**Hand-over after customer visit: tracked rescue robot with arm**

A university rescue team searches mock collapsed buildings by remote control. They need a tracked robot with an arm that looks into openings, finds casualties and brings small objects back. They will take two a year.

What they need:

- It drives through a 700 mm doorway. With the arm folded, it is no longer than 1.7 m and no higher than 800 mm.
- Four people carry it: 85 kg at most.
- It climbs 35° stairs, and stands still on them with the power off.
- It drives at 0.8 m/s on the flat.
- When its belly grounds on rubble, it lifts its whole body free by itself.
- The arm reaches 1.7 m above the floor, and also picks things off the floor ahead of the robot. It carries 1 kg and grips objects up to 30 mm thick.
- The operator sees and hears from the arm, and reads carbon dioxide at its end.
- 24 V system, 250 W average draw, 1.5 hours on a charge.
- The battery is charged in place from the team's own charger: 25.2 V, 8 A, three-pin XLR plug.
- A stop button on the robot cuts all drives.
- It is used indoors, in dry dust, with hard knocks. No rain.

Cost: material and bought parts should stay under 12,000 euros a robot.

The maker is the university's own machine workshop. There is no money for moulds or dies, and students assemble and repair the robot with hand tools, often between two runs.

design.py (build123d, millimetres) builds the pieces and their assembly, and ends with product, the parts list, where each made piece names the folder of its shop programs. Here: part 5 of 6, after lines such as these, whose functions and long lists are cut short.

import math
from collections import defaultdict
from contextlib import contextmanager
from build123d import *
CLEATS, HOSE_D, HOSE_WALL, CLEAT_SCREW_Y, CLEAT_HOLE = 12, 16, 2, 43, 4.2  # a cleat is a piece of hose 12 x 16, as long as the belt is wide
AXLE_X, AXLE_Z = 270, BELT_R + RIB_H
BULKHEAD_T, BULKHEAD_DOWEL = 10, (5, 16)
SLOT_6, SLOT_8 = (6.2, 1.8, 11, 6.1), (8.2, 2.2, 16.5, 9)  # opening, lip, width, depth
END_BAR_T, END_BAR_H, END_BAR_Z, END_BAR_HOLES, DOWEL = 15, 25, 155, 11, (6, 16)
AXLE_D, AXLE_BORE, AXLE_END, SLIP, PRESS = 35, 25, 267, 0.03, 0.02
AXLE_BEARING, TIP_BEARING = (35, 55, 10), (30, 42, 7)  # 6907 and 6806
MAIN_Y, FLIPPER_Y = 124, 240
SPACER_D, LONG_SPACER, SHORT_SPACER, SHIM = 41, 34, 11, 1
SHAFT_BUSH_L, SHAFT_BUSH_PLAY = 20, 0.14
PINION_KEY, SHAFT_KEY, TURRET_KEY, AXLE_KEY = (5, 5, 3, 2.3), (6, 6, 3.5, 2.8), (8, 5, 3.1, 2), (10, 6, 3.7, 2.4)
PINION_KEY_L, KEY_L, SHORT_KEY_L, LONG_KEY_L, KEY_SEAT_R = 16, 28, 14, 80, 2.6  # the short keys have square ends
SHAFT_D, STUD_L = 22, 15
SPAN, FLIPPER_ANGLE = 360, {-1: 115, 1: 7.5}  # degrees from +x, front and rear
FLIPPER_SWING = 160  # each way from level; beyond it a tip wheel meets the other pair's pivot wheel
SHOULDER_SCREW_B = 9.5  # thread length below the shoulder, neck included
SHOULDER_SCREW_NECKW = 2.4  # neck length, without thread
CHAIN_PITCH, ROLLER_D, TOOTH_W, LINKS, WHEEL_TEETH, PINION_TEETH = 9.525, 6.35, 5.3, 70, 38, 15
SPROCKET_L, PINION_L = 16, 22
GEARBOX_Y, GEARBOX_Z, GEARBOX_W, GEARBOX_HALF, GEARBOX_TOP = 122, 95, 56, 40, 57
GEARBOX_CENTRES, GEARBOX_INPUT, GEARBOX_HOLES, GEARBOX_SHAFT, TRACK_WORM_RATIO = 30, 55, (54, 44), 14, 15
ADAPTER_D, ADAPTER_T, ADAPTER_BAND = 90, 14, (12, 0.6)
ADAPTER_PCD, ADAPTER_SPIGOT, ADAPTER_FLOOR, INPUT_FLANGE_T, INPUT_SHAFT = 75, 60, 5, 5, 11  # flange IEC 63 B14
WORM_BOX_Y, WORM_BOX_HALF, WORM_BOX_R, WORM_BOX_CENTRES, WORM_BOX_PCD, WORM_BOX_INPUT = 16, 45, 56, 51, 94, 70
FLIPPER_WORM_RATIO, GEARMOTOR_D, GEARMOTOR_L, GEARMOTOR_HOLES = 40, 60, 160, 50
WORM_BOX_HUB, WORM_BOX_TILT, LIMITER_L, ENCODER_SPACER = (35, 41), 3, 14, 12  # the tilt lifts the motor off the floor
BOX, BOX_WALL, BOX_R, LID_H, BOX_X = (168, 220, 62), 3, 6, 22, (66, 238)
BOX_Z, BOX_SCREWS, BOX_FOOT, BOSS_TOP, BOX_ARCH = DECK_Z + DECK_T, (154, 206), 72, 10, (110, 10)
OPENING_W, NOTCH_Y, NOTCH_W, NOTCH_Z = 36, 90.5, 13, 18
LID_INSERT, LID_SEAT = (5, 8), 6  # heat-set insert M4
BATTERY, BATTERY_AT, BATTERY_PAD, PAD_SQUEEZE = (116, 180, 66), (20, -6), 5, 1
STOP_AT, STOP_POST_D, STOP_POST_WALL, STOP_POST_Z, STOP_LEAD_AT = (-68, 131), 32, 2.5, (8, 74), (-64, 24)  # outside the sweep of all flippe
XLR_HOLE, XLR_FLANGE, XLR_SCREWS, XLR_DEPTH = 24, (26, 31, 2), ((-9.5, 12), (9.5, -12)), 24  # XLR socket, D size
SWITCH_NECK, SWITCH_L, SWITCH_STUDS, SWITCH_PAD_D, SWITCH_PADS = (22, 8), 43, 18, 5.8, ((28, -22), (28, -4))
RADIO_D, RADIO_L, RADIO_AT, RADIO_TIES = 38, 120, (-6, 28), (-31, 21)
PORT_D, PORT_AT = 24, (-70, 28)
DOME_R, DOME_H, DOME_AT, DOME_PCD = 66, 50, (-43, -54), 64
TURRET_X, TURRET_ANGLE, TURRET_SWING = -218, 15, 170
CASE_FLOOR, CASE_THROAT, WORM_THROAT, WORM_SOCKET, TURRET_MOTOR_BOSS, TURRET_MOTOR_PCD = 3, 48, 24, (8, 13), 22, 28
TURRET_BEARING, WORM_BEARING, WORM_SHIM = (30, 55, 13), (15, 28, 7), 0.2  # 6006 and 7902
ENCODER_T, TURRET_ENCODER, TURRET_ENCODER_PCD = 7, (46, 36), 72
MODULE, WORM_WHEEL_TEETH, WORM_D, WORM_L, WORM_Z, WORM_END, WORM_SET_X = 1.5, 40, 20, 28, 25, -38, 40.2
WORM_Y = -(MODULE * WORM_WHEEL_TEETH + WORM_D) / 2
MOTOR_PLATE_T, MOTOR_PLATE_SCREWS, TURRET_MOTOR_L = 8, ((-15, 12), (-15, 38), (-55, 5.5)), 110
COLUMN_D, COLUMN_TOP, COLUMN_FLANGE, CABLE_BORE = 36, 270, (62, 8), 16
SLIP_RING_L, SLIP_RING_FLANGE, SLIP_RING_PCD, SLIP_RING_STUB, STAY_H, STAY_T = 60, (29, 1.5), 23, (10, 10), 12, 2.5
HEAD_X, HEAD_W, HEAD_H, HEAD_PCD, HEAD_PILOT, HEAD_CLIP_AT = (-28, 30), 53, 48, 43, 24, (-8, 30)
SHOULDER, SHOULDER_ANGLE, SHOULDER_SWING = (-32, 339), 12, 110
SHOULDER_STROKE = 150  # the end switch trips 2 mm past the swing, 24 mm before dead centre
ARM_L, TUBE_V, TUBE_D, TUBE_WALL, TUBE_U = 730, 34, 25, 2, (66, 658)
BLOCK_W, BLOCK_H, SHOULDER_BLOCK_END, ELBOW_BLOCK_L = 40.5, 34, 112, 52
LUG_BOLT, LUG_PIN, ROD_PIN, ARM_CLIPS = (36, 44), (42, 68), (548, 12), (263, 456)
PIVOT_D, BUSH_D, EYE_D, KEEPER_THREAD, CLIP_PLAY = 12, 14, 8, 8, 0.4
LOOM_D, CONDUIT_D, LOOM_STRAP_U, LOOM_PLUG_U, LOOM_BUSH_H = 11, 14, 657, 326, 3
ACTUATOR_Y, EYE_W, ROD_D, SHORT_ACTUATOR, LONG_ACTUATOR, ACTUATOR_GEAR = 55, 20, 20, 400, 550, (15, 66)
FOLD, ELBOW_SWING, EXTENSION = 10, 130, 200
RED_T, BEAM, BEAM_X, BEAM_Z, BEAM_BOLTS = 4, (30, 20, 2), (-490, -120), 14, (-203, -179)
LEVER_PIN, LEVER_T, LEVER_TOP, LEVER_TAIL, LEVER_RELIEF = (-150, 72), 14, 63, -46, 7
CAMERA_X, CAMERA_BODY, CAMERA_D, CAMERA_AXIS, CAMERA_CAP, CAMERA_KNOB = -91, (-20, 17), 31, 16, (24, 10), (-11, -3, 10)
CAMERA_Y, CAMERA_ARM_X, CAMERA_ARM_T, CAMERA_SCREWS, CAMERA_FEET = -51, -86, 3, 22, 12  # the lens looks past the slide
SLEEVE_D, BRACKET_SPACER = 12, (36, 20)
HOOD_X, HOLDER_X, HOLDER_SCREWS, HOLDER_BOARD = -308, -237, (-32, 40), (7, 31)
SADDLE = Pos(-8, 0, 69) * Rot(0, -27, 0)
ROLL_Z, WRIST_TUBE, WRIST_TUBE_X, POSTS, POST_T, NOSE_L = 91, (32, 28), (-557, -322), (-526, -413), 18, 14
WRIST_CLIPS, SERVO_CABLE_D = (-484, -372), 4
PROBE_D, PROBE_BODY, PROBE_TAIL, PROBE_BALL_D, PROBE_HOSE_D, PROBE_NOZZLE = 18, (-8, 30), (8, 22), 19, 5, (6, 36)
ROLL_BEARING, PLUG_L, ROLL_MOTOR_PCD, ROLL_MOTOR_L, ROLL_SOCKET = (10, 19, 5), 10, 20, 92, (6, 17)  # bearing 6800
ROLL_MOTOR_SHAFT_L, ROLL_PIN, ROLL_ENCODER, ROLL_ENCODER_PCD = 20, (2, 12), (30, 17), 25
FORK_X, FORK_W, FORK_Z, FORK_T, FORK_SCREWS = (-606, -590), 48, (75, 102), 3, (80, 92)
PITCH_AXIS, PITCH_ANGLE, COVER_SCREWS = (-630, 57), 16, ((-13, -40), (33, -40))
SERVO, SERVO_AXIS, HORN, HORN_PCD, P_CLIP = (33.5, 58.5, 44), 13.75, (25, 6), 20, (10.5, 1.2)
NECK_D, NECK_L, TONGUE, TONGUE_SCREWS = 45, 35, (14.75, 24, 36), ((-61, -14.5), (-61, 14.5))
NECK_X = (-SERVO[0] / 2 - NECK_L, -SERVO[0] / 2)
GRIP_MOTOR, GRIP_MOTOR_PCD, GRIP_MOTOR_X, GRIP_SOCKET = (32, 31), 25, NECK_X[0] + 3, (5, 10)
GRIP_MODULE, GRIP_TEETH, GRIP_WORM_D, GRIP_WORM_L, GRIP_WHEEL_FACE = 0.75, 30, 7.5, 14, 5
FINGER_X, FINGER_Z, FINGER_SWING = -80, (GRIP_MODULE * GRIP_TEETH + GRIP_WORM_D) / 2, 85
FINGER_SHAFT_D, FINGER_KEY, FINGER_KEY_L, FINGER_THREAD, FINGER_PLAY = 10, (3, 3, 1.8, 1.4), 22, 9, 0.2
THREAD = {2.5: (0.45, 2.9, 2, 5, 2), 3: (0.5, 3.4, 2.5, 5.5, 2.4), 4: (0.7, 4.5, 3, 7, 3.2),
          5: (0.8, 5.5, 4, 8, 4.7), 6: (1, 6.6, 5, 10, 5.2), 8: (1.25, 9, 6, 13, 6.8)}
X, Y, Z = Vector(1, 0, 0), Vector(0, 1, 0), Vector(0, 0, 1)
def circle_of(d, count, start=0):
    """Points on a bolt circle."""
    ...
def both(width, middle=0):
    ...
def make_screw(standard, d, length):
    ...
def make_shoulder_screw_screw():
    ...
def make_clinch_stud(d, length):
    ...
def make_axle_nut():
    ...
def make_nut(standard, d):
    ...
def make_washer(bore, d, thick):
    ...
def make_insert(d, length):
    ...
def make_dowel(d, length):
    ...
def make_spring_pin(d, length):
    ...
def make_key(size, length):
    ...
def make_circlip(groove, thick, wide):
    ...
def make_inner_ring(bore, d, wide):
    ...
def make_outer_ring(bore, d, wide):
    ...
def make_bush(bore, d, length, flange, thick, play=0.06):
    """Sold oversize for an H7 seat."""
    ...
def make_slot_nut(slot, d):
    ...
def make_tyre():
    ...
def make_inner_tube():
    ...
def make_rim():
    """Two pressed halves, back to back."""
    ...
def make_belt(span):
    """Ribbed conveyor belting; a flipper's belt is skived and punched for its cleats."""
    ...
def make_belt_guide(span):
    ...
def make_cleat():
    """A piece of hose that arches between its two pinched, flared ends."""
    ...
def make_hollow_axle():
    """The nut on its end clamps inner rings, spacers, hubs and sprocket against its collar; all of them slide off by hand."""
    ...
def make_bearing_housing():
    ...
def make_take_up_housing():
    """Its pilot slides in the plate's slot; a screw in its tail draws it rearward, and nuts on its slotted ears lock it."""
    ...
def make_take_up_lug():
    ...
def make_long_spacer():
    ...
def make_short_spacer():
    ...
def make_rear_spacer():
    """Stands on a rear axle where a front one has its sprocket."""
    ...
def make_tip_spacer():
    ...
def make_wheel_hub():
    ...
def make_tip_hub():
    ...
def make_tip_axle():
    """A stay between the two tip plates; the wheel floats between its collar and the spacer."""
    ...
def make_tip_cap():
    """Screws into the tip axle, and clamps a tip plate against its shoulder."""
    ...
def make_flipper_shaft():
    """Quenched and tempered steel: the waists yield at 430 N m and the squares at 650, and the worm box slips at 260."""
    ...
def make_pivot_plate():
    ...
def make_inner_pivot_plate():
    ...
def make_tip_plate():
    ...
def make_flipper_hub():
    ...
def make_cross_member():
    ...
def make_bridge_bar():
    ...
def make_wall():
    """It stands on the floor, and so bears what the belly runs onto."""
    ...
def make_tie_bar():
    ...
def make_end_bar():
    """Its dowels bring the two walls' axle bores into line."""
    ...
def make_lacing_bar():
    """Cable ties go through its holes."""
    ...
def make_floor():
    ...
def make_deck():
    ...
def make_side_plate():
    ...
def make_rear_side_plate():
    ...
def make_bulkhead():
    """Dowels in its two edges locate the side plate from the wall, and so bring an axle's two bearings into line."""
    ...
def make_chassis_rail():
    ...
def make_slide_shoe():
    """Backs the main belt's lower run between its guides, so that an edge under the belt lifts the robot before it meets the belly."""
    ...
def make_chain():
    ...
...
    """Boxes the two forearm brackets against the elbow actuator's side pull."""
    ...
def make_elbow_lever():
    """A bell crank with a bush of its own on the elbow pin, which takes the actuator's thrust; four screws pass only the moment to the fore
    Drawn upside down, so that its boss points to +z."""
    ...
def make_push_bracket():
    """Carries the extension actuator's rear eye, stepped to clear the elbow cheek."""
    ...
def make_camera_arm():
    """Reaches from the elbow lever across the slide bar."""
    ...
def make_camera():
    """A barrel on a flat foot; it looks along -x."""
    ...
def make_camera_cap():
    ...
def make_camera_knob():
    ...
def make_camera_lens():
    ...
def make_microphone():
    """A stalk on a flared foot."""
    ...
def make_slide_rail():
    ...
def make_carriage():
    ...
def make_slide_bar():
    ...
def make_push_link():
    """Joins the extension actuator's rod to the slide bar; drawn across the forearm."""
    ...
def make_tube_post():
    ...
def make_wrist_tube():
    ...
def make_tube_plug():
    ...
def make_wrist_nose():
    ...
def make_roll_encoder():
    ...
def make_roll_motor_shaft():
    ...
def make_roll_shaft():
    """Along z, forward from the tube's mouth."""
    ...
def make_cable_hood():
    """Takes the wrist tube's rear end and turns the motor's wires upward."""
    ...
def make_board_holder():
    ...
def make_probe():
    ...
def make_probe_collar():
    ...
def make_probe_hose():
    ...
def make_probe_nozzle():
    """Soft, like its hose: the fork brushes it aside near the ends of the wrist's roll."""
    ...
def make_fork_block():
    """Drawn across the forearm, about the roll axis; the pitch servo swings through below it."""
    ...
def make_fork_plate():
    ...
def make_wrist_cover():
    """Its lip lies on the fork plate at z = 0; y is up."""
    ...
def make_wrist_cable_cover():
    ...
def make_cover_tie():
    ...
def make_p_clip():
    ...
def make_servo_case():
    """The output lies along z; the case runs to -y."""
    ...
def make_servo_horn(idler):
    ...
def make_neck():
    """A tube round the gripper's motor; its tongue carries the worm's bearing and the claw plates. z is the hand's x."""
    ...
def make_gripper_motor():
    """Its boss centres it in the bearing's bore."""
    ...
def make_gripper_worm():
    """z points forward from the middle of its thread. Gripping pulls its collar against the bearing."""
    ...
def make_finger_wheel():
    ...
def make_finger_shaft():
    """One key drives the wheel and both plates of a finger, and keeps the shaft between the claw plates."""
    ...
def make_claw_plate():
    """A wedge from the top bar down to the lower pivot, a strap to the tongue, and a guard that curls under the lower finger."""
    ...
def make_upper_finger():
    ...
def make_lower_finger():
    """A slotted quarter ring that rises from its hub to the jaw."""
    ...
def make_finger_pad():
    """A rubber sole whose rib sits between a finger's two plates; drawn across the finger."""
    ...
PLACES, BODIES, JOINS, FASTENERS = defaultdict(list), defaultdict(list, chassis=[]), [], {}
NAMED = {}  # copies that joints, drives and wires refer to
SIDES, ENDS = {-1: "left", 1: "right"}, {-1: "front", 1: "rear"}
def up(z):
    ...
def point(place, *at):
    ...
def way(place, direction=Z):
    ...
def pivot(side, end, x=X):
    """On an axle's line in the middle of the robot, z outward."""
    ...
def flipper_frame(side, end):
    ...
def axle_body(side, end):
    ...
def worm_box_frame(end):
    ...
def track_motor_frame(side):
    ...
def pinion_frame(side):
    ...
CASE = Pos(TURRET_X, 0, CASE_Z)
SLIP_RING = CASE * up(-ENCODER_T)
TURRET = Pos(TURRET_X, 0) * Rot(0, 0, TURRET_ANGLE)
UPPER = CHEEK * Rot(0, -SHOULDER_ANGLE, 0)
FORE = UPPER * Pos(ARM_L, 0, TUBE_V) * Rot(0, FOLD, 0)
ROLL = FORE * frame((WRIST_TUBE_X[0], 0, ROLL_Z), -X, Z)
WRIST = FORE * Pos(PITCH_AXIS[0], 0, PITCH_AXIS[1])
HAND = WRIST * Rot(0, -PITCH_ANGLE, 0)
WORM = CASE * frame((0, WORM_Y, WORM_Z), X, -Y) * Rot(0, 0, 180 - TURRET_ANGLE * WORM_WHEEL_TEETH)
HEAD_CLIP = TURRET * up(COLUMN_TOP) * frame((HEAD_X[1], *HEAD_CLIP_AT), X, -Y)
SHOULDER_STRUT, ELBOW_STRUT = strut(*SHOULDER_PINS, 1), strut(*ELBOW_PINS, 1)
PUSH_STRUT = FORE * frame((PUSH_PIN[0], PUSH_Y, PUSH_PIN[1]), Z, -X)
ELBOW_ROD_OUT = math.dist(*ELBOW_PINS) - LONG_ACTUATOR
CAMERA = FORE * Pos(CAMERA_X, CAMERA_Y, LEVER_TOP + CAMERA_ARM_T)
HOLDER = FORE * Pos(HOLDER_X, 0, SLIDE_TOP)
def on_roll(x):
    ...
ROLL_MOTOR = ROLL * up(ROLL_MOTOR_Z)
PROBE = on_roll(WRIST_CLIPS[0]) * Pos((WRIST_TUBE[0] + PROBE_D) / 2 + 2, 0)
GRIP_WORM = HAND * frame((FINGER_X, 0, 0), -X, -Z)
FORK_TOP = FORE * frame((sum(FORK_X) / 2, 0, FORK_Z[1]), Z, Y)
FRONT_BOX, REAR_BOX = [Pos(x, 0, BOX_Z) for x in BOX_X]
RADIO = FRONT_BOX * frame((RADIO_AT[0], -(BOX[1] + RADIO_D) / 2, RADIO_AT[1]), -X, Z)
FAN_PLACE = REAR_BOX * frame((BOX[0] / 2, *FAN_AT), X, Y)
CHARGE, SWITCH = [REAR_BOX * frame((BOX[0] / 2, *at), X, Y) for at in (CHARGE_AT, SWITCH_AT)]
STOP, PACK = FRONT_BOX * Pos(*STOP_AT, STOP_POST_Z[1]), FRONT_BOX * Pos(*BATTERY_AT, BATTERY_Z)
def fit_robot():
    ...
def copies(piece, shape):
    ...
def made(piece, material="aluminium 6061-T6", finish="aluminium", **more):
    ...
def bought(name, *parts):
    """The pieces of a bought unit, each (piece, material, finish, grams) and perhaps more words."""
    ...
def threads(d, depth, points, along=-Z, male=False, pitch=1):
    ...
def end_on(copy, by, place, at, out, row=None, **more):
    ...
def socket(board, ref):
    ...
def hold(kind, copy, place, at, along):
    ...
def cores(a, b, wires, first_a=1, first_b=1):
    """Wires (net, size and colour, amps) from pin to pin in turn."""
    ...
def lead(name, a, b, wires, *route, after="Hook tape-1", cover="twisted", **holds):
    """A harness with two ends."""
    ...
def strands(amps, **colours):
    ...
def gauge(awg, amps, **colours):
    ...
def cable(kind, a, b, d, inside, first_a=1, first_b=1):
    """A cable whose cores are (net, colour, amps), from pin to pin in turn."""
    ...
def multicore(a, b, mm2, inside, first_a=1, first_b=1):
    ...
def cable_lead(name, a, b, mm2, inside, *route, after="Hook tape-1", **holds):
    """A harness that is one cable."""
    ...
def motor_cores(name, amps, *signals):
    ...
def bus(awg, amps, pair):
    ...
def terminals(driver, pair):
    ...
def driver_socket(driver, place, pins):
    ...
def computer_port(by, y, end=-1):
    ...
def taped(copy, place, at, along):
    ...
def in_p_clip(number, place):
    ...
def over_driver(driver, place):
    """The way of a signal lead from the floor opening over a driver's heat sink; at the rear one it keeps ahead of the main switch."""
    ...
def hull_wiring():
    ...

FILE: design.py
def box_wiring():
    port, wall = FRONT_BOX * Pos(-BOX[0] / 2, *PORT_AT), BOX[1] / 2 - BOX_WALL - 2

    def front(*at):
        return point(FRONT_BOX, *at)

    def rear(*at):
        return point(REAR_BOX, *at)

    def notch(z):
        return [sum(BOX_X) / 2, NOTCH_Y, BOX_Z + z]

    for k, (x, length, route) in enumerate(zip((-49, 9), (185, 142), ([front(15, 99, 56), notch(55), rear(-62, 89, 68)], [front(50, 99, 42), notch(44), rear(-66, 76, 64)])), 1):
        yield lead(f"Battery lead {k}", end_on("Battery-1", "lead", PACK, (x, BATTERY[1] / 2, 30.5), Y, Z), socket("Power", f"J{k}"),
                   gauge(10, 36, GND="black", **{f"LEAD{k}": "red"}), length, *route, cover="bonded")
    yield lead("Track supply", socket("Power", "J5"), terminals(0, 0), gauge(10, 42, GND="black", VTRACK="red"), 125, rear(-54, 16, 66), rear(-38, -10, 34))
    yield lead("Flipper supply", socket("Power", "J6"), terminals(1, 0), gauge(12, 18, GND="black", VFLIP="red"), 190, rear(-42, 36, 66), rear(-10, 10, 48), rear(34, -6, 19))
    for k, (name, length) in enumerate((("Track", 265), ("Flipper", 260))):
        yield cable_lead(f"{name} bus", socket("Power", f"J{11 + k}"), driver_socket(k, 0, 4), 0.08, strands(0.05, GND="blue", BUS_A="white", BUS_B="grey", ENABLE="green"),
                         length, rear(12 + 4 * k, 60, 68), rear(-10 + 22 * k, 0, 66), *over_driver(k, 0)[1:])
    yield cable_lead("Stop button", socket("Power", "J13") | {"fitted_in_place": True}, end_on("Stop button body-1", "lead", STOP, (0, 0, -34), -Z, X),
                     0.25, strands(0.8, VLOG="red", COIL="yellow"),
                     130, rear(52, 70, 44), rear(50, 100, 30), "rear", 185, notch(22), "front", 105, front(STOP_LEAD_AT[0], BOX[1] / 2, STOP_LEAD_AT[1]), after="Main switch nut-1",
                     rear=taped("Rear box-1", REAR_BOX, (0, wall, 22), -X), front=taped("Front box-1", FRONT_BOX, (0, wall, 20), -X))
    yield lead("Charge socket", socket("Power", "J16"), end_on("Charge socket-1", "solder", CHARGE, (0, 0, -XLR_DEPTH), -Z, X, pitch=5),
               gauge(16, 8, VCHARGER="red", GND="black") + gauge(22, 0.01, INHIBIT="white"), 60)
    for k, (net, length, y) in enumerate(zip(("VMAIN", "VBAT"), (56, 83), both(SWITCH_STUDS))):
        yield {"name": f"Main switch {('out', 'in')[k]}", "after": "Hook tape-1", "runs": [["a", length, "b"]], "wires": cores("a", "b", gauge(6, 72, **{net: "red"})),
               "ends": {"a": {"board": "Power board-1", "ref": ("J15", "J3")[k]}, "b": end_on("Main switch-1", "ring M6", SWITCH, (0, y, -SWITCH_L), X, -Z)}}
    yield lead("Fan", socket("Power", "J10"), end_on("Fan frame-1", "lead", FAN_PLACE, (10, 0, 0), -Z, Y), gauge(24, 0.1, VLOG="red", GND="black"), 195, rear(70, 45, 64), rear(70, -30, 66))
    yield cable_lead("Computer", socket("Power", "J9"), computer_port("JST XH 5", 20, 1),
                     0.25, strands(1, VLOG="red", GND="black") + strands(0.05, BUS_A="white", BUS_B="grey", BEAT="green"),
                     255, rear(42, 50, 30), rear(38, 16, 22), rear(30, 12, -6), [195, 20, 170])
    yield lead("Arm supply", socket("Power", "J7"), socket("Arm", "J1"), bus(16, 10, 22), 360, rear(30, 101, 45), rear(-55, 101, 34), notch(30), front(20, 96, 26), front(-55, 94, 34), front(-74, 82, 38))
    yield {"name": "Radio", "after": "Hook tape-1", "ends": {"a": end_on("Radio gland-1", "lead", RADIO, (0, 0, RADIO_L / 2 + 25), Z), "b": computer_port("RJ45", 0)},
           "runs": [["a", 315, point(port, -38, -32, 0), point(port, 0, -5, -3), front(-52, -46, 0), [22, -10, 195], [34, 0, 140], "b"]],
           "cables": [{"kind": "Cat6", "d": 5, "from": "a", "to": "b", "amps": 0.3}]}
    slack = [front(-44 - k, -72 + y, 42 + z) for k, (y, z) in enumerate((circle_of(52, 4, 180) * 2)[:6])]  # a turn of coax lets the lid be laid beside the robot
    yield {"name": "Antenna", "after": "Hook tape-1",
           "ends": {"a": end_on("Antenna-1", "lead", FRONT_BOX, (*DOME_AT, BOX[2] + LID_H), -Z), "b": computer_port("SMA", 42)},
           "runs": [["a", 540, *slack, front(-45, -50, 25), front(-46, -32, -4), [35, 30, 190], "b"]], "cables": [{"kind": "coax", "d": 1.8, "from": "a", "to": "b", "amps": 0.1}]}


STRUTS = {"shoulder": SHOULDER_STRUT, "elbow": ELBOW_STRUT, "extension": PUSH_STRUT}
WAYS = {"video": 5, "elbow": 10, "extension": 15, "shoulder": 20}  # each group's first way in the slip ring and in the arm's plug; the bus takes 1 to 4


def trunk(bus_ends, video_ends, video_pins, supply="VWRIST"):
    """One cable for the wrist's supply and the bus pair, and the screened camera cable."""
    video = [("CAMERA_12V", "red", 0.2), ("GND", "black", 0.2), ("VIDEO_P", "yellow", 0.02), ("VIDEO_N", "green", 0.02), ("AUDIO", "white", 0.01)]
    wrist = strands(2, **{supply: "red"}, GND="black") + strands(0.05, BUS_A="white", BUS_B="grey")
    return [multicore(*bus_ends, 0.34, wrist), cable("0.08 screened twisted pair robot cable", *video_ends, 3.2, video, *video_pins)]


def strut_cable(name, a, b, first_a, first_b):
    return multicore(a, b, 0.14 if name == "extension" else 0.25, motor_cores(name.upper(), 1 if name == "extension" else 2.5, "POT"), first_a, first_b)


def strut_socket(name):
    """In the gear case's back; the elbow's actuator swings far, so its cable leaves from the side, along the eye's axis."""
    seat = ((ACTUATOR_GEAR[0] + 12, 20, -5), Y, X) if name == "elbow" else ((ACTUATOR_GEAR[0], 0, 44), -X, Y)
    return end_on(NAMED[name][0], "JST XH 5", STRUTS[name], *seat)


def ring_leads(copy, z, out):
    spots = circle_of(7, 14) + circle_of(4, 8) + circle_of(1.4, 2)
    return end_on(copy, "lead", SLIP_RING, (0, 0, z), out, X, pins={str(k): point(SLIP_RING, *at, z) for k, at in enumerate(spots, 1)})


def arm_plug(out, **more):
    return end_on("Arm tube-1", "Micro-Fit 2x10", UPPER, (LOOM_PLUG_U, 0, TUBE_V - (TUBE_D + LOOM_D) / 2 - 2), out, Y, fitted_in_place=True, **more)


def in_loom_clip(number):
    return hold("by", f"Loom clip-{number}", UPPER, (ARM_CLIPS[number - 1], 0, TUBE_V - (TUBE_D + LOOM_D) / 2 - 2), X)


def hull_loom():
    """From the arm board and the computer to the slip ring."""
    ends = {"bus": socket("Arm", "J2"), "video": computer_port("JST XH 5", 22), **{name: socket("Arm", f"J{k}") for k, name in enumerate(STRUTS, 4)}}
    ends = {name: end | {"fitted_in_place": True} for name, end in ends.items()} | {"ring": ring_leads("Slip ring stub-1", -SLIP_RING_STUB[1], -Z)}
    cables = trunk(("bus", "ring"), ("video", "ring"), (1, WAYS["video"]))
    cables += [strut_cable(name, name, "ring", 1, WAYS[name]) for name in STRUTS]
    holds = {"box": {"at": point(FRONT_BOX, 19 - BOX[0] / 2, PORT_AT[0] + 19, PORT_AT[1] + 12), "along": [0.3, 1, 0.5]},
             "motor": hold("tie", "Turret motor-1", CASE, (130, WORM_Y, WORM_Z + 22.5), X)}
    runs = [*([name, length, "box"] for name, length in zip(("bus", *STRUTS), (56, 80, 112, 135))),
            ["video", 220, [10, 18, 160], [-40, -15, 205], "motor"],
            {"via": ["box", 125, point(FRONT_BOX, -BOX[0] / 2, PORT_AT[0] + 3, PORT_AT[1] + 2), "motor"], "cover": "braid"},
            {"via": ["motor", 250, point(CASE, 85, -5, 42), point(CASE, 66, 10, -10), point(CASE, 34, 6, -52), "ring"], "cover": "braid"}]
    return {"name": "Hull loom", "after": "Hook tape-1", "ends": ends, "holds": holds, "runs": runs, "cables": cables}


def turret_loom():
    """From the slip ring up the spindle to the shoulder's actuator, and in a loop round the shoulder to the plug under the upper arm."""
    ends = {"ring": ring_leads("Slip ring body-1", SLIP_RING_L, Z), "plug": arm_plug(-X, mates="Arm loom.plug"), "shoulder": strut_socket("shoulder") | {"fitted_in_place": True}}
    cables = trunk(("ring", "plug"), ("ring", "plug"), (WAYS["video"],) * 2)
    cables += [strut_cable("shoulder", "ring", "shoulder", WAYS["shoulder"], 1), *(strut_cable(name, "ring", "plug", WAYS[name], WAYS[name]) for name in ("elbow", "extension"))]
    holds = {"head": hold("by", "Loom bush-1", TURRET, (0, 0, COLUMN_TOP + HEAD_H - 4), Z), "foot": in_p_clip(1, HEAD_CLIP), "clip": in_loom_clip(1)}
    runs = [["ring", 100, "head"], {"via": ["head", 315, point(TURRET, 50, 0, 345), "clip", 57, "plug"], "cover": "braid"},
            ["head", 85, point(TURRET, 16, -10, 340), "foot", 190, point(TURRET, 32, -32, 265), point(TURRET, 15, -52, 290), point(TURRET, 18, -55, 345), "shoulder"]]
    return {"name": "Turret loom", "after": "Wrist cable cover-1", "ends": ends, "holds": holds, "runs": runs, "cables": cables}


def arm_loom():
    """From the plug along the upper arm; from the elbow a conduit arches to the slide, long enough for the whole stroke at any angle of the elbow."""
    ends = {"plug": arm_plug(X, mates="Turret loom.plug"), "wrist": socket("Wrist", "J1"), "camera": end_on("Camera cap-1", "JST PH 5", CAMERA, (CAMERA_BODY[1] + CAMERA_CAP[1], 0, CAMERA_AXIS), X, Y)}
    cables = trunk(("plug", "wrist"), ("plug", "camera"), (WAYS["video"], 1), "VWRIST>VARM")
    for name in ("elbow", "extension"):
        ends[name] = strut_socket(name)
        cables.append(strut_cable(name, "plug", name, WAYS[name], 1))
    holds = {"clip": in_loom_clip(2),
             "strap": hold("by", "Loom strap-1", UPPER, (LOOM_STRAP_U, 0, TUBE_V - (BLOCK_H + CONDUIT_D) / 2 - 2), X),
             "lever": hold("tie", "Elbow lever-1", FORE, (LEVER_TAIL - 6, RED_Y + LEVER_T / 2, LEVER_TOP - 12.5), -X),
             "cross": taped("Camera arm-1", FORE, (CAMERA_ARM_X + 4, -4, LEVER_TOP - 3.9), -Y),
             "eye": taped("Elbow lever-1", FORE, (LEVER_PIN[0], RED_Y + LEVER_T / 2, LEVER_PIN[1] + 15.5), (-0.6, 0.8, 0)),  # above the actuator's swing
             "saddle": hold("tie", "Board holder-1", HOLDER * SADDLE, (5, 0, 0), -X)}
    arch = [point(FORE, x, -6, z) for x, z in ((-5, -29), (34, 0), (74, 65), (96, 116), (78, 162), (12, 190), (-89, 184), (-173, 158))]
    braided = [["plug", 125, "clip", 212, point(UPPER, ROD_PIN[0], 0, -4), "strap"],
               ["strap", 225, point(FORE, -5, 16, -22), point(FORE, 26, 24, 15), point(FORE, 0, 26, 50), "lever"]]
    bare = [["lever", 52, "cross"],
            ["lever", 118, point(FORE, -100, 15, 55), point(FORE, -128, 13, 76), "eye", 165, point(FORE, -156, 70, 112), point(FORE, -170, 122, 95), "elbow"],
            ["cross", 66, "extension"], ["cross", 148, point(FORE, -72, -38, 56), point(FORE, -22, -58, 62), "camera"]]
    runs = [*({"via": via, "cover": "braid"} for via in braided), *bare, {"via": ["strap", 650, *arch, "saddle"], "cover": "conduit 10"}, ["saddle", 120, "wrist"]]
    return {"name": "Arm loom", "after": "Wrist cable cover-1", "ends": ends, "holds": holds, "runs": runs, "cables": cables}

def wrist_wiring():
    last = {"after": "Wrist cable cover-1"}
    yield cable_lead("Roll motor", end_on("Roll motor-1", "lead", ROLL_MOTOR, (0, 0, -ROLL_MOTOR_L), -Z), socket("Wrist", "J3") | {"fitted_in_place": True},
                     0.14, motor_cores("ROLL", 0.8, "A", "B"), 265, point(FORE, HOOD_X - 20, 0, ROLL_Z), point(FORE, HOOD_X + 3, -4, ROLL_Z + 34), point(HOLDER, -30, -28, 55), **last)
    yield cable_lead("Roll encoder", end_on("Roll encoder-1", "lead", ROLL * Rot(0, 0, -50), (ROLL_ENCODER[0] / 2, 0, NOSE_L + ENCODER_T / 2), X, Y), socket("Wrist", "J5"),
                     0.08, strands(0.05, V5="red", ROLL_ANGLE="yellow", GND="black"), 135, "tube", 210, point(FORE, HOOD_X - 25, -26, ROLL_Z + 10), point(HOLDER, -60, -30, 36), **last,
                     tube=taped("Wrist tube-1", on_roll(WRIST_CLIPS[0] + 25) * Rot(0, 0, -50), (WRIST_TUBE[0] / 2 + 1.7, 0, 0), Z))
    yield cable_lead("Gas probe", end_on("Gas probe-1", "lead", PROBE, (0, 0, PROBE_BODY[0] - PROBE_TAIL[1]), -Z), socket("Wrist", "J4"),
                     0.08, strands(0.05, V5="red", GAS="white", GND="black"), 220, point(FORE, HOOD_X - 40, -14, ROLL_Z + 24), point(HOLDER, -60, -28, 40), **last)
    yield lead("Servos", socket("Wrist", "J2") | {"fitted_in_place": True}, end_on("Pitch servo-1", "lead", WRIST, (0, FORK_W / 2, 0), Y), bus(24, 1.9, 26),
               170, point(HOLDER, -45, -32, 55), point(FORE, HOOD_X - 15, -10, ROLL_Z + 34), "tube",
               260, point(FORE, WRIST_CLIPS[0], 22, ROLL_Z + 28), "fork", 140, point(WRIST, 0, 42, 55), point(WRIST, 0, 58, 20), cover="white braid", **last,
               tube=hold("by", "Cable clip-1", on_roll(WRIST_CLIPS[1]), ((WRIST_TUBE[0] + SERVO_CABLE_D) / 2 + 2, 0, 0), Z),
               fork=in_p_clip(2, FORK_TOP))
    yield lead("Gripper", end_on("Gripper motor-1", "lead", HAND, (NECK_X[1] - 5, 0, 0.2 - GRIP_MOTOR[0] / 2), -Z, Y),
               end_on("Pitch servo-1", "JST PH 4", HAND, (NECK_X[1], 14, SERVO_AXIS - SERVO[1] + 6), -X, Y), bus(26, 0.5, 26), 52, point(HAND, -32, 0, -36), **last)


def wiring():
    return [*hull_wiring(), *box_wiring(), hull_loom(), turret_loom(), arm_loom(), *wrist_wiring()]


if __name__ == "__main__":
    fit_robot()
    assembly = Compound(children=[
        *copies("Wall", make_wall()),  # Wall
        *copies("Bearing housing", make_bearing_housing()),  # Bearing housing
        *copies("Clinch stud", make_clinch_stud(5, 20)),  # Clinch stud
        *copies("Take up housing", make_take_up_housing()),  # Take up housing
        *copies("Take up lug", make_take_up_lug()),  # Take up lug
        *copies("Flange nut M5", make_nut("DIN6923", 5)),  # Flange nut M5
        *copies("Axle bearing outer ring", make_outer_ring(*AXLE_BEARING)),  # Axle bearing outer ring
        *copies("Axle bearing inner ring", make_inner_ring(*AXLE_BEARING)),  # Axle bearing inner ring
        *copies("Hollow axle", make_hollow_axle()),  # Hollow axle
        *copies("Shaft bush", make_bush(SHAFT_D, AXLE_BORE, SHAFT_BUSH_L, 32, 1.5, SHAFT_BUSH_PLAY)),  # Shaft bush
        *copies("Cross member", make_cross_member()),  # Cross member
        *copies("Flipper shaft", make_flipper_shaft()),  # Flipper shaft
        *copies("Long key", make_key(SHAFT_KEY, LONG_KEY_L)),  # Long key
        *copies("Worm box case", make_worm_box_case()),  # Worm box case
        *copies("Worm box worm", make_unit_worm(18, WORM_BOX_INPUT + 32, 12)),  # Worm box worm
        *copies("Worm box wheel", make_worm_box_output()),  # Worm box wheel
        *copies("Worm box limiter", make_worm_box_limiter()),  # Worm box limiter
        *copies("Encoder spacer", make_washer(6.4, 12, ENCODER_SPACER)),  # Encoder spacer
        *copies("Flipper motor", make_flipper_motor()),  # Flipper motor
        *copies("Flipper motor shaft", make_keyed_motor_shaft(12, 25)),  # Flipper motor shaft
        *copies("Flipper encoder", make_encoder_case()),  # Flipper encoder
        *copies("Flipper encoder rotor", make_washer(SHAFT_D + 0.05, 32, 14)),  # Flipper encoder rotor
        *copies("Tie bar", make_tie_bar()),  # Tie bar
        *copies("Battery pad", make_battery_pad()),  # Battery pad
        *copies("Battery side pad", make_battery_side_pad()),  # Battery side pad
        *copies("Battery", make_battery()),  # Battery
        *copies("Battery strap", make_battery_strap()),  # Battery strap
        *copies("Lacing bar", make_lacing_bar()),  # Lacing bar
        *copies("End bar", make_end_bar()),  # End bar
        *copies("Wall dowel", make_dowel(*DOWEL)),  # Wall dowel
        *copies("Floor", make_floor()),  # Floor
        *copies("Turret housing", make_turret_housing()),  # Turret housing
        *copies("Turret bearing outer ring", make_outer_ring(*TURRET_BEARING)),  # Turret bearing outer ring
        *copies("Turret bearing inner ring", make_inner_ring(*TURRET_BEARING)),  # Turret bearing inner ring
        *copies("Worm bearing outer ring", make_outer_ring(*WORM_BEARING)),  # Worm bearing outer ring
        *copies("Worm bearing inner ring", make_inner_ring(*WORM_BEARING)),  # Worm bearing inner ring
        *copies("Turret spindle", make_turret_spindle()),  # Turret spindle
        *copies("Turret cover", make_turret_cover()),  # Turret cover
        *copies("Turret key", make_key(TURRET_KEY, SHORT_KEY_L)),  # Turret key
        *copies("Worm wheel", make_worm_wheel()),  # Worm wheel
        *copies("Circlip 30", make_circlip(28.6, 1.5, 3.5)),  # Circlip 30
        *copies("Turret encoder", make_turret_encoder()),  # Turret encoder
        *copies("Turret encoder rotor", make_washer(TURRET_BEARING[0] + 0.05, TURRET_ENCODER[1], ENCODER_T)),  # Turret encoder rotor
        *copies("Slip ring body", make_slip_ring_body()),  # Slip ring body
        *copies("Slip ring stub", make_slip_ring_stub()),  # Slip ring stub
        *copies("Slip ring stay", make_slip_ring_stay()),  # Slip ring stay
        *copies("Worm", make_worm()),  # Worm
        *copies("Worm shim", make_washer(22, WORM_BEARING[1], WORM_SHIM)),  # Worm shim
        *copies("Turret motor", make_gearmotor(36, TURRET_MOTOR_L, TURRET_MOTOR_BOSS, TURRET_MOTOR_PCD, 8)),  # Turret motor
        *copies("Turret motor shaft", make_motor_shaft(8, 20)),  # Turret motor shaft
        *copies("Motor plate", make_motor_plate()),  # Motor plate
        *copies("Turret head", make_turret_head()),  # Turret head
        *copies("Loom bush", make_loom_bush()),  # Loom bush
        *copies("P clip", make_p_clip()),  # P clip
        *copies("Turret cheek", make_turret_cheek()),  # Turret cheek
        *copies("Slot nut M6", make_slot_nut(SLOT_8, 6)),  # Slot nut M6
        *copies("Track gearbox case", make_gearbox_case()),  # Track gearbox case
        *copies("Track gearbox worm", make_unit_worm(16, GEARBOX_INPUT + 30, INPUT_SHAFT)),  # Track gearbox worm
        *copies("Track gearbox wheel", make_gearbox_output()),  # Track gearbox wheel
        *copies("Track gearbox flange", make_gearbox_ring()),  # Track gearbox flange
        *copies("Track gearbox seal", make_washer(25.1, 51, 2)),  # Track gearbox seal
        *copies("Track motor can", make_track_motor_can()),  # Track motor can
        *copies("Track motor shaft", make_keyed_motor_shaft(INPUT_SHAFT, ADAPTER_T + 23)),  # Track motor shaft
        *copies("Track motor end cap", make_track_motor_cap()),  # Track motor end cap
        *copies("Track motor brake", make_track_motor_brake()),  # Track motor brake
        *copies("Track motor brush cap", make_brush_cap()),  # Track motor brush cap
        *copies("Motor adapter", make_motor_adapter()),  # Motor adapter
        *copies("Adapter band", make_adapter_band()),  # Adapter band
        *copies("Motor heat sink", make_motor_heat_sink()),  # Motor heat sink
        *copies("Gearbox shelf", make_gearbox_shelf()),  # Gearbox shelf
        *copies("Chassis rail", make_chassis_rail()),  # Chassis rail
        *copies("Slide shoe", make_slide_shoe()),  # Slide shoe
        *copies("Bulkhead", make_bulkhead()),  # Bulkhead
        *copies("Bulkhead dowel", make_dowel(*BULKHEAD_DOWEL)),  # Bulkhead dowel
        *copies("Long spacer", make_long_spacer()),  # Long spacer
        *copies("Key", make_key(AXLE_KEY, KEY_L)),  # Key
        *copies("Tyre", make_tyre()),  # Tyre
        *copies("Inner tube", make_inner_tube()),  # Inner tube
        *copies("Rim", make_rim()),  # Rim
        *copies("Wheel hub", make_wheel_hub()),  # Wheel hub
        *copies("Side plate", make_side_plate()),  # Side plate
        *copies("Rear side plate", make_rear_side_plate()),  # Rear side plate
        *copies("Main belt", make_belt(2 * AXLE_X)),  # Main belt
        *copies("Main belt guide", make_belt_guide(2 * AXLE_X)),  # Main belt guide
        *copies("Axle shim", make_washer(AXLE_D + 0.1, SPACER_D, SHIM)),  # Axle shim
        *copies("Short key", make_key(AXLE_KEY, SHORT_KEY_L)),  # Short key
        *copies("Axle sprocket", make_sprocket(WHEEL_TEETH, AXLE_D, 48, SPROCKET_L, AXLE_KEY)),  # Axle sprocket
        *copies("Pinion key", make_key(PINION_KEY, PINION_KEY_L)),  # Pinion key
        *copies("Drive sprocket", make_sprocket(PINION_TEETH, GEARBOX_SHAFT, 34, PINION_L, PINION_KEY)),  # Drive sprocket
        *copies("Chain", make_chain()),  # Chain
        *copies("Rear spacer", make_rear_spacer()),  # Rear spacer
        *copies("Short spacer", make_short_spacer()),  # Short spacer
        *copies("Inner pivot plate", make_inner_pivot_plate()),  # Inner pivot plate
        *copies("Tip plate", make_tip_plate()),  # Tip plate
        *copies("Bridge bar", make_bridge_bar()),  # Bridge bar
        *copies("Slot nut M4", make_slot_nut(SLOT_6, 4)),  # Slot nut M4
        *copies("Axle nut", make_axle_nut()),  # Axle nut
        *copies("Tip hub", make_tip_hub()),  # Tip hub
        *copies("Tip bearing outer ring", make_outer_ring(*TIP_BEARING)),  # Tip bearing outer ring
        *copies("Tip bearing inner ring", make_inner_ring(*TIP_BEARING)),  # Tip bearing inner ring
        *copies("Tip axle", make_tip_axle()),  # Tip axle
        *copies("Tip cap", make_tip_cap()),  # Tip cap
        *copies("Tip spacer", make_tip_spacer()),  # Tip spacer
        *copies("Pivot plate", make_pivot_plate()),  # Pivot plate
        *copies("Flipper hub", make_flipper_hub()),  # Flipper hub
        *copies("Fitted screw", make_shoulder_screw_screw()),  # Fitted screw
        *copies("Washer M5", make_washer(5.3, 10, 1)),  # Washer M5
        *copies("Shaft washer", make_washer(8.4, 28, 2)),  # Shaft washer
        *copies("Flipper belt", make_belt(SPAN)),  # Flipper belt
        *copies("Flipper belt guide", make_belt_guide(SPAN)),  # Flipper belt guide
        *copies("Cleat", make_cleat()),  # Cleat
        *copies("Flange nut M4", make_nut("DIN6923", 4)),  # Flange nut M4
        *copies("Deck", make_deck()),  # Deck
        *copies("Front box", make_front_box()),  # Front box
        *copies("Grommet", make_grommet()),  # Grommet
        *copies("Rear box", make_rear_box()),  # Rear box
        *copies("Lid insert", make_insert(4, LID_INSERT[1])),  # Lid insert
        *copies("Arm board", make_arm_board()),  # Arm board
        *copies("Computer", make_computer()),  # Computer
        *copies("Power board", make_power_board()),  # Power board
        *copies("Motor driver", make_motor_driver()),  # Motor driver
        *copies("Fan frame", make_fan_frame()),  # Fan frame
        *copies("Fan rotor", make_fan_rotor()),  # Fan rotor
        *copies("Fan guard", make_fan_guard()),  # Fan guard
        *copies("Stop button body", make_stop_body()),  # Stop button body
        *copies("Stop button head", make_stop_head()),  # Stop button head
        *copies("Stop button nut", make_washer(16, 20, 4)),  # Stop button nut
        *copies("Post cap", make_tube_cap(STOP_POST_D, STOP_POST_D - 2 * STOP_POST_WALL)),  # Post cap
        *copies("Charge socket", make_charge_socket()),  # Charge socket
        *copies("Main switch", make_main_switch()),  # Main switch
        *copies("Main switch nut", make_washer(SWITCH_NECK[0], 28, 5)),  # Main switch nut
        *copies("Radio", make_radio()),  # Radio
        *copies("Radio gland", make_radio_fitting(21, 15)),  # Radio gland
        *copies("Radio antenna stub", make_radio_fitting(18, 8)),  # Radio antenna stub
        *copies("Radio tie", make_radio_tie()),  # Radio tie
        *copies("Hook tape", make_hook_tape()),  # Hook tape
        *copies("Arm tube", make_arm_tube()),  # Arm tube
        *copies("Loom clip", make_tube_clip(TUBE_D, LOOM_D)),  # Loom clip
        *copies("Rod block", make_rod_block()),  # Rod block
        *copies("Elbow block", make_elbow_block()),  # Elbow block
        *copies("Tube cap", make_tube_cap(TUBE_D, TUBE_D - 2 * TUBE_WALL)),  # Tube cap
        *copies("Shoulder block", make_shoulder_block()),  # Shoulder block
        *copies("Rod end pin", make_rod_end_pin()),  # Rod end pin
        *copies("Circlip 12", make_circlip(11.5, 1, 1.8)),  # Circlip 12
        *copies("Lug pin", make_lug_pin()),  # Lug pin
        *copies("Shoulder bracket", make_shoulder_bracket()),  # Shoulder bracket
        *copies("Pivot bush", make_bush(PIVOT_D, BUSH_D, 7, 20, 1)),  # Pivot bush
        *copies("Elbow cheek", make_elbow_cheek()),  # Elbow cheek
        *copies("Loom strap", make_loom_strap()),  # Loom strap
        *copies("Shoulder pin", make_shoulder_pin()),  # Shoulder pin
        *copies("Anchor pin", make_anchor_pin()),  # Anchor pin
        *copies("Short actuator housing", make_actuator_housing(SHORT_ACTUATOR)),  # Short actuator housing
        *copies("Short actuator rod", make_actuator_rod(SHORT_ACTUATOR)),  # Short actuator rod
        *copies("Short actuator cap", make_actuator_cap()),  # Short actuator cap
        *copies("Rod coupler", make_rod_coupler()),  # Rod coupler
        *copies("Coupler pin", make_spring_pin(EYE_D, 26)),  # Coupler pin
        *copies("Rod end", make_rod_end()),  # Rod end
        *copies("Brass washer", make_washer(4.3, 25, 1.5)),  # Brass washer
        *copies("Eye washer", make_washer(4.3, 20, 1.5)),  # Eye washer
        *copies("Forearm beam", make_forearm_beam()),  # Forearm beam
        *copies("Beam sleeve", make_washer(6.4, SLEEVE_D - SLIP, BEAM[0])),  # Beam sleeve
        *copies("Forearm bracket", make_forearm_bracket()),  # Forearm bracket
        *copies("Bracket spacer", make_bracket_spacer()),  # Bracket spacer
        *copies("Push bracket", make_push_bracket()),  # Push bracket
        *copies("Eye pin", make_eye_pin()),  # Eye pin
        *copies("Wrist tube", make_wrist_tube()),  # Wrist tube
        *copies("Tube plug", make_tube_plug()),  # Tube plug
        *copies("Probe clip", make_tube_clip(WRIST_TUBE[0], PROBE_D, 22)),  # Probe clip
        *copies("Tube post", make_tube_post()),  # Tube post
        *copies("Cable clip", make_tube_clip(WRIST_TUBE[0], SERVO_CABLE_D)),  # Cable clip
        *copies("Roll motor", make_gearmotor(26, ROLL_MOTOR_L, 14, ROLL_MOTOR_PCD, 6)),  # Roll motor
        *copies("Roll motor shaft", make_roll_motor_shaft()),  # Roll motor shaft
        *copies("Roll shaft", make_roll_shaft()),  # Roll shaft
        *copies("Roll pin", make_spring_pin(*ROLL_PIN)),  # Roll pin
        *copies("Wrist nose", make_wrist_nose()),  # Wrist nose
        *copies("Roll bearing outer ring", make_outer_ring(*ROLL_BEARING)),  # Roll bearing outer ring
        *copies("Roll bearing inner ring", make_inner_ring(*ROLL_BEARING)),  # Roll bearing inner ring
        *copies("Circlip 10", make_circlip(9.6, 1, 1.8)),  # Circlip 10
        *copies("Roll encoder", make_roll_encoder()),  # Roll encoder
        *copies("Roll encoder rotor", make_washer(ROLL_BEARING[0] + 0.05, ROLL_ENCODER[1], ENCODER_T - 2)),  # Roll encoder rotor
        *copies("Gas probe", make_probe()),  # Gas probe
        *copies("Gas probe collar", make_probe_collar()),  # Gas probe collar
        *copies("Gas probe hose", make_probe_hose()),  # Gas probe hose
        *copies("Gas probe nozzle", make_probe_nozzle()),  # Gas probe nozzle
        *copies("Cable hood", make_cable_hood()),  # Cable hood
        *copies("Slide bar", make_slide_bar()),  # Slide bar
        *copies("Board holder", make_board_holder()),  # Board holder
        *copies("Wrist board", make_wrist_board()),  # Wrist board
        *copies("Slide rail", make_slide_rail()),  # Slide rail
        *copies("Rail carriage", make_carriage()),  # Rail carriage
        *copies("Elbow lever", make_elbow_lever()),  # Elbow lever
        *copies("Camera arm", make_camera_arm()),  # Camera arm
        *copies("Camera", make_camera()),  # Camera
        *copies("Camera lens", make_camera_lens()),  # Camera lens
        *copies("Camera cap", make_camera_cap()),  # Camera cap
        *copies("Camera knob", make_camera_knob()),  # Camera knob
        *copies("Microphone", make_microphone()),  # Microphone
        *copies("Light actuator housing", make_actuator_housing(SHORT_ACTUATOR)),  # Light actuator housing
        *copies("Light actuator rod", make_actuator_rod(SHORT_ACTUATOR)),  # Light actuator rod
        *copies("Light actuator cap", make_actuator_cap()),  # Light actuator cap
        *copies("Push link", make_push_link()),  # Push link
        *copies("Elbow pin", make_elbow_pin()),  # Elbow pin
        *copies("Long actuator housing", make_actuator_housing(LONG_ACTUATOR)),  # Long actuator housing
        *copies("Long actuator rod", make_actuator_rod(LONG_ACTUATOR)),  # Long actuator rod
        *copies("Long actuator cap", make_actuator_cap()),  # Long actuator cap
        *copies("Fork block", make_fork_block()),  # Fork block
        *copies("Pitch servo", make_servo_case()),  # Pitch servo
        *copies("Pitch servo horn", make_servo_horn(False)),  # Pitch servo horn
        *copies("Pitch servo idler", make_servo_horn(True)),  # Pitch servo idler
        *copies("Neck", make_neck()),  # Neck
        *copies("Gripper motor", make_gripper_motor()),  # Gripper motor
        *copies("Gripper motor shaft", make_motor_shaft(GRIP_SOCKET[0], 11, 10)),  # Gripper motor shaft
        *copies("Gripper worm", make_gripper_worm()),  # Gripper worm
        *copies("Finger shaft", make_finger_shaft()),  # Finger shaft
        *copies("Finger key", make_key(FINGER_KEY, FINGER_KEY_L)),  # Finger key
        *copies("Finger wheel", make_finger_wheel()),  # Finger wheel
        *copies("Upper finger", make_upper_finger()),  # Upper finger
        *copies("Lower finger", make_lower_finger()),  # Lower finger
        *copies("Claw spacer", make_washer(3, 6, TONGUE[1])),  # Claw spacer
        *copies("Finger washer", make_washer(4.3, 15, 1)),  # Finger washer
        *copies("Claw plate", make_claw_plate()),  # Claw plate
        *copies("Finger pad", make_finger_pad()),  # Finger pad
        *copies("Fork plate", make_fork_plate()),  # Fork plate
        *copies("Wrist cover", make_wrist_cover()),  # Wrist cover
        *copies("Wrist cable cover", make_wrist_cable_cover()),  # Wrist cable cover
        *copies("Cover tie", make_cover_tie()),  # Cover tie
        *copies("Front lid", make_front_lid()),  # Front lid
        *copies("Antenna", make_antenna()),  # Antenna
        *copies("Dome", make_dome()),  # Dome
        *copies("Rear lid", make_rear_lid()),  # Rear lid
        *copies("Filter mat", make_filter_mat()),  # Filter mat
        *copies("Button screw M3x5", make_screw("ISO7380", 3, 5)),  # Button screw M3x5
        *copies("Button screw M3x6", make_screw("ISO7380", 3, 6)),  # Button screw M3x6
        *copies("Button screw M3x8", make_screw("ISO7380", 3, 8)),  # Button screw M3x8
        *copies("Button screw M3x10", make_screw("ISO7380", 3, 10)),  # Button screw M3x10
        *copies("Button screw M3x20", make_screw("ISO7380", 3, 20)),  # Button screw M3x20
        *copies("Button screw M3x25", make_screw("ISO7380", 3, 25)),  # Button screw M3x25
        *copies("Button screw M4x10", make_screw("ISO7380", 4, 10)),  # Button screw M4x10
        *copies("Button screw M4x12", make_screw("ISO7380", 4, 12)),  # Button screw M4x12
        *copies("Button screw M4x20", make_screw("ISO7380", 4, 20)),  # Button screw M4x20
        *copies("Button screw M4x8", make_screw("ISO7380", 4, 8)),  # Button screw M4x8
        *copies("Button screw M5x16", make_screw("ISO7380", 5, 16)),  # Button screw M5x16
        *copies("Button screw M5x20", make_screw("ISO7380", 5, 20)),  # Button screw M5x20
        *copies("Button screw M6x16", make_screw("ISO7380", 6, 16)),  # Button screw M6x16
        *copies("Button screw M6x50", make_screw("ISO7380", 6, 50)),  # Button screw M6x50
        *copies("Button screw M6x60", make_screw("ISO7380", 6, 60)),  # Button screw M6x60
        *copies("Button screw M8x20", make_screw("ISO7380", 8, 20)),  # Button screw M8x20
        *copies("Cap screw M2.5x12", make_screw("ISO4762", 2.5, 12)),  # Cap screw M2.5x12
        *copies("Cap screw M3x10", make_screw("ISO4762", 3, 10)),  # Cap screw M3x10
        *copies("Cap screw M3x16", make_screw("ISO4762", 3, 16)),  # Cap screw M3x16
        *copies("Cap screw M3x40", make_screw("ISO4762", 3, 40)),  # Cap screw M3x40
        *copies("Cap screw M3x5", make_screw("ISO4762", 3, 5)),  # Cap screw M3x5
        *copies("Cap screw M4x16", make_screw("ISO4762", 4, 16)),  # Cap screw M4x16
        *copies("Cap screw M4x8", make_screw("ISO4762", 4, 8)),  # Cap screw M4x8
        *copies("Cap screw M5x12", make_screw("ISO4762", 5, 12)),  # Cap screw M5x12
        *copies("Cap screw M5x16", make_screw("ISO4762", 5, 16)),  # Cap screw M5x16
        *copies("Cap screw M5x25", make_screw("ISO4762", 5, 25)),  # Cap screw M5x25
        *copies("Cap screw M5x30", make_screw("ISO4762", 5, 30)),  # Cap screw M5x30
        *copies("Cap screw M5x55", make_screw("ISO4762", 5, 55)),  # Cap screw M5x55
        *copies("Cap screw M5x70", make_screw("ISO4762", 5, 70)),  # Cap screw M5x70
        *copies("Cap screw M6x12", make_screw("ISO4762", 6, 12)),  # Cap screw M6x12
        *copies("Cap screw M6x16", make_screw("ISO4762", 6, 16)),  # Cap screw M6x16
        *copies("Cap screw M6x18", make_screw("ISO4762", 6, 18)),  # Cap screw M6x18
        *copies("Cap screw M6x25", make_screw("ISO4762", 6, 25)),  # Cap screw M6x25
        *copies("Countersunk screw M4x12", make_screw("ISO10642", 4, 12)),  # Countersunk screw M4x12
        *copies("Countersunk screw M4x45", make_screw("ISO10642", 4, 45)),  # Countersunk screw M4x45
        *copies("Hex bolt M4x20", make_screw("ISO4017", 4, 20)),  # Hex bolt M4x20
        *copies("Hex bolt M4x25", make_screw("ISO4017", 4, 25)),  # Hex bolt M4x25
        *copies("Hex bolt M6x12", make_screw("ISO4017", 6, 12)),  # Hex bolt M6x12
        *copies("Hex bolt M6x16", make_screw("ISO4017", 6, 16)),  # Hex bolt M6x16
        *copies("Hex bolt M6x50", make_screw("ISO4017", 6, 50)),  # Hex bolt M6x50
        *copies("Hex bolt M8x45", make_screw("ISO4017", 8, 45)),  # Hex bolt M8x45
        *copies("Hex bolt M8x50", make_screw("ISO4017", 8, 50)),  # Hex bolt M8x50
        *copies("Lock nut M5", make_nut("ISO7040", 5)),  # Lock nut M5
        *copies("Lock nut M6", make_nut("ISO7040", 6)),  # Lock nut M6
        *copies("Lock nut M8", make_nut("ISO7040", 8)),  # Lock nut M8
        *copies("Nut M5", make_nut("ISO4032", 5)),  # Nut M5
        *copies("Nut M6", make_nut("ISO4032", 6)),  # Nut M6
        *copies("Nut M8", make_nut("ISO4032", 8)),  # Nut M8
        *copies("Set screw M3x4", make_screw("ISO4026", 3, 4)),  # Set screw M3x4
        *copies("Set screw M4x5", make_screw("ISO4026", 4, 5)),  # Set screw M4x5
        *copies("Set screw M5x20", make_screw("ISO4026", 5, 20)),  # Set screw M5x20
        *copies("Set screw M5x8", make_screw("ISO4026", 5, 8)),  # Set screw M5x8
        *copies("Tapping screw 2.9x9.5", make_screw("TAPPING", 2.9, 9.5)),  # Tapping screw 2.9x9.5
        *copies("Tapping screw 3.5x35", make_screw("TAPPING", 3.5, 35)),  # Tapping screw 3.5x35
    ])

    def hinge(name, on, moves, place, axis, span=None, **more):
        return {"name": name, "type": "hinge", "on": on, "moves": moves, "at": point(place), "axis": way(place, axis), **({"range": span} if span else {}), **more}

    def slide(name, on, moves, place, span, **more):
        return {"name": name, "type": "slide", "on": on, "moves": moves, "at": point(place), "axis": way(place, X), "range": span, **more}

    def bearing_rings(name, sold_as, grams):
        return bought(sold_as, (f"{name} outer ring", "bearing steel", "steel", 0.6 * grams), (f"{name} inner ring", "bearing steel", "steel", 0.4 * grams))

    def actuator_parts(kind, newtons, speed, stroke, grams):
        return bought(f"electric linear actuator 24 V, {newtons} N, {speed} mm/s, stroke {stroke}, self-locking, with potentiometer and end switches",
                      (f"{kind} actuator housing", "aluminium and zinc", "aluminium", grams), (f"{kind} actuator rod", "aluminium", "chrome", grams // 4),
                      (f"{kind} actuator cap", "PA6", "black plastic", 10))

    joints, couples, drives = [], [], []
    for end, which in ENDS.items():
        raised = 180 - FLIPPER_ANGLE[end] if end < 0 else FLIPPER_ANGLE[end]
        first = {"after": {"shoulder": 50}} if end > 0 else {}
        joints += [hinge(f"{which} flippers", "chassis", f"{which} flippers", pivot(-end, end), Z, [-FLIPPER_SWING - raised, FLIPPER_SWING - raised], **first),
                   hinge(f"{which} flipper worm", "chassis", f"{which} flipper worm", worm_box_frame(end) * Pos(0, -WORM_BOX_CENTRES), X)]
        couples.append({"follows": f"{which} flipper worm", "drive": f"{which} flippers", "ratio": FLIPPER_WORM_RATIO, "between": NAMED[which, "box"][1:3], "unit": True})
        # 0.6 N m x 20 x 0.85 x 40 x 0.4 gives 160 N m at 9 A, and the peak takes 12.5 A; standing up on the tips takes 125 to 150 N m
        drives.append({"joint": f"{which} flippers", "by": NAMED[which, "motor"], "rated": 160, "peak": 220, "speed": 24, "brake": True})

    for side, hand in SIDES.items():
        ahead = -side * Z
        joints += [hinge(f"{hand} track", "chassis", axle_body(side, -1), pivot(side, -1) * up(MAIN_Y), ahead),
                   hinge(f"{hand} rear wheels", "chassis", axle_body(side, 1), pivot(side, 1) * up(MAIN_Y), ahead),
                   hinge(f"{hand} pinion", "chassis", f"{hand} pinion", pinion_frame(side) * up(GEARBOX_Y), ahead),
                   hinge(f"{hand} track rotor", "chassis", f"{hand} track rotor", track_motor_frame(side), Z)]
        couples += [{"follows": f"{hand} pinion", "drive": f"{hand} track", "between": NAMED[hand, "chain"][:2], "belt": NAMED[hand, "chain"][2]},
                    {"follows": f"{hand} track rotor", "drive": f"{hand} pinion", "ratio": TRACK_WORM_RATIO, "between": NAMED[hand, "box"][1:3], "unit": True},
                    {"follows": f"{hand} rear wheels", "drive": f"{hand} track", "between": [NAMED[side, 1, "main"], NAMED[side, -1, "main"]], "belt": NAMED[hand, "belt"]}]
        # 1.06 N m x 15 x 0.78 x 38 / 15, at 3600 rpm; the brake holds 1.3 N m x 38 = 49 N m, and 35 degree stairs ask 22
        drives.append({"joint": f"{hand} track", "by": NAMED[hand, "motor"][:2], "rated": 30, "peak": 45, "speed": 570, "brake": True})
        for end, which in ENDS.items():
            tip = f"{hand} {which} tip wheel"
            joints.append(hinge(tip, f"{which} flippers", tip, flipper_frame(side, end) * Pos(SPAN, 0, FLIPPER_Y), ahead))
            couples.append({"follows": tip, "drive": f"{hand} track" if end < 0 else f"{hand} rear wheels",
                            "between": [NAMED[side, end, "tip"], NAMED[side, end, "pivot"]], "belt": NAMED[side, end, "belt"]})
    joints += [
        # The controller keeps the arm off the boxes and flippers
        hinge("turret", "chassis", "turret", CASE, Z, [-TURRET_SWING - TURRET_ANGLE, TURRET_SWING - TURRET_ANGLE], after={"shoulder": 70, "front flippers": -60}),
        hinge("turret worm", "chassis", "turret worm", WORM, Z),
        hinge("shoulder", "turret", "upper arm", UPPER, -Y, [0, SHOULDER_SWING]),
        hinge("shoulder cylinder", "turret", "shoulder cylinder", SHOULDER_STRUT, -Y),
        slide("shoulder rod", "shoulder cylinder", "shoulder rod", SHOULDER_STRUT, [0, SHOULDER_STROKE]),
        hinge("elbow", "upper arm", "forearm", FORE, Y, [0, ELBOW_SWING]),
        hinge("elbow cylinder", "forearm", "elbow cylinder", ELBOW_STRUT, Y),
        slide("elbow rod", "elbow cylinder", "elbow rod", ELBOW_STRUT, [-ELBOW_ROD_OUT, 300 - ELBOW_ROD_OUT]),
        slide("extension", "forearm", "slide", PUSH_STRUT, [0, EXTENSION]),
        hinge("wrist roll", "slide", "fork", ROLL, Z, [-180, 180]),
        hinge("wrist pitch", "fork", "hand", HAND, Y, [PITCH_ANGLE - 90, PITCH_ANGLE + 90]),
        hinge("gripper", "hand", "upper finger", HAND * Pos(FINGER_X, 0, FINGER_Z), Y, [0, FINGER_SWING]),
        hinge("lower finger", "hand", "lower finger", HAND * Pos(FINGER_X, 0, -FINGER_Z), Y),
        hinge("gripper worm", "hand", "gripper worm", GRIP_WORM, Z),
        hinge("fan", "chassis", "fan", FAN_PLACE, Z)]
    couples += [{"follows": "turret worm", "drive": "turret", "ratio": -WORM_WHEEL_TEETH, "between": ["Worm-1", "Worm wheel-1"]},
                {"follows": "gripper worm", "drive": "gripper", "ratio": -GRIP_TEETH, "between": ["Gripper worm-1", "Finger wheel-1"]},
                {"follows": "lower finger", "drive": "gripper worm", "ratio": 1 / GRIP_TEETH, "between": ["Finger wheel-2", "Gripper worm-1"]}]
    drives += [
        {"joint": "turret", "by": ["Turret motor-1", "Turret motor shaft-1"], "rated": 30, "peak": 45, "speed": 16.5, "brake": True},  # 2.5 N m x 40 x 0.3 at least, self-locking
        {"joint": "shoulder", "by": NAMED["shoulder"][:2], "rated": 82, "peak": 94, "speed": 6, "brake": True},  # 2000 N on 41 mm at least; peak at the bridge's 2.9 A
        {"joint": "elbow", "by": NAMED["elbow"][:2], "rated": 58, "peak": 67, "speed": 5.3, "brake": True},  # 1500 N on 39 mm at least; the arm board lowers the current as the lever grows
        {"joint": "extension", "by": NAMED["extension"][:2], "rated": 150, "peak": 180, "speed": 30, "brake": True},  # peak at the bridge's 1.2 A
        {"joint": "wrist roll", "by": ["Roll motor-1", "Roll motor shaft-1"], "rated": 3.5, "peak": 5.1, "speed": 90},
        {"joint": "wrist pitch", "by": ["Pitch servo horn-1", "Pitch servo-1"], "rated": 2.5, "peak": 5.1, "speed": 45},  # it stalls at 9.2 N m and 2.4 A; its current is limited to 1.4 A
        {"joint": "gripper", "by": ["Gripper motor-1", "Gripper motor shaft-1"], "rated": 2.5, "peak": 5.1, "speed": 30}]  # 0.25 N m x 30 x 0.35, both fingers together; twice that for 5 s

    product = {
        "name": "Tracked rescue robot with arm",
        "yearly": 2,  # a university team's competition robot
        "pieces": dict([
            *map(made, ("Tie bar", "End bar", "Lacing bar", "Side plate", "Rear side plate", "Bulkhead", "Gearbox shelf", "Motor adapter", "Motor heat sink",
                        "Bearing housing", "Take up housing", "Take up lug", "Long spacer", "Short spacer",
                        "Rear spacer", "Tip spacer", "Wheel hub", "Tip hub", "Pivot plate", "Inner pivot plate", "Tip plate", "Deck", "Motor plate",
                        "Turret head", "Turret cheek", "Shoulder bracket", "Shoulder block", "Rod block", "Elbow block", "Elbow cheek", "Rod coupler",
                        "Forearm beam", "Bracket spacer", "Elbow lever", "Push bracket", "Push link", "Slide bar", "Tube post", "Wrist tube", "Tube plug", "Wrist nose",
                        "Fork block", "Fork plate", "Neck", "Claw plate", "Upper finger", "Lower finger")),
            *(made(piece, "aluminium 6063-T6") for piece in ("Cross member", "Bridge bar", "Chassis rail")),
            *(made(piece, finish="black anodised") for piece in ("Wall", "Turret housing", "Camera arm")),
            *(made(piece, finish="dark grey anodised") for piece in ("Tip axle", "Tip cap")),
            made("Turret cover", finish="grey anodised"),
            made("Floor", "aluminium 5052-H32", "black anodised"),
            made("Forearm bracket", finish="#b5121b paint"),
            made("Hollow axle", "aluminium 7075-T6"),
            made("Turret spindle", "aluminium 7075-T6", "black anodised"),
            made("Flipper hub", "steel C45", "grey steel"),
            *(made(piece, "alloy steel 42CrMo4", "steel") for piece in ("Flipper shaft", "Worm", "Shoulder pin", "Elbow pin", "Anchor pin", "Lug pin", "Rod end pin", "Eye pin", "Roll shaft",
                                                                          "Gripper worm", "Finger shaft")),
            made("Arm tube", "alloy steel 42CrMo4", "zinc steel"),
            made("Finger pad", "rubber", "black rubber"),
            made("Slide shoe", "acetal (POM)", "black plastic"),
            made("Cleat", "TPU", "#8fb8e6 plastic", tube=HOSE_D),
            *(made(piece, "PA12", "#3f80e0 plastic") for piece in ("Wrist cover", "Wrist cable cover")),
            made("Cable hood", "PA12", "#6f7274 plastic"),
            made("Dome", "PA12", "#ece9dc plastic"),
            *(made(piece, "PA12", "white plastic") for piece in ("Front box", "Rear box", "Front lid", "Rear lid", "Board holder", "Slip ring stay")),
            *(made(piece, "foam", "black foam") for piece in ("Filter mat", "Battery pad", "Battery side pad")),
            made("Hook tape", "fabric", "black fabric"),
            *(made(piece, "FR4", "green") for piece in ("Power board", "Arm board", "Wrist board")),
            *FASTENERS.items(),
            ("Wall dowel", {"bought": "ISO2338 6x16"}),
            ("Bulkhead dowel", {"bought": "ISO2338 5x16"}),
            ("Clinch stud", {"bought": "STUD M5x20"}),
            ("Lid insert", {"bought": "INSERT M4x8"}),
            ("Washer M5", {"bought": "ISO7089 M5"}),
            *[entry for d, grams in ((4, 1.1), (5, 2))
              for entry in bought(f"serrated flange lock nut DIN 6923 M{d}", (f"Flange nut M{d}", "mild steel", "zinc steel", grams, {"threads": threads(d, THREAD[d][4], [(0, 0, 0)], Z)}))],
            *bought("shoulder screw 6 x 10, M5, ISO 7379, 12.9",
                    ("Fitted screw", "alloy steel 12.9", "steel", 5.9, {"threads": threads(5, SHOULDER_SCREW_B - SHOULDER_SCREW_NECKW, [(0, 0, -SHOULDER_SCREW_NECKW)], male=True)})),
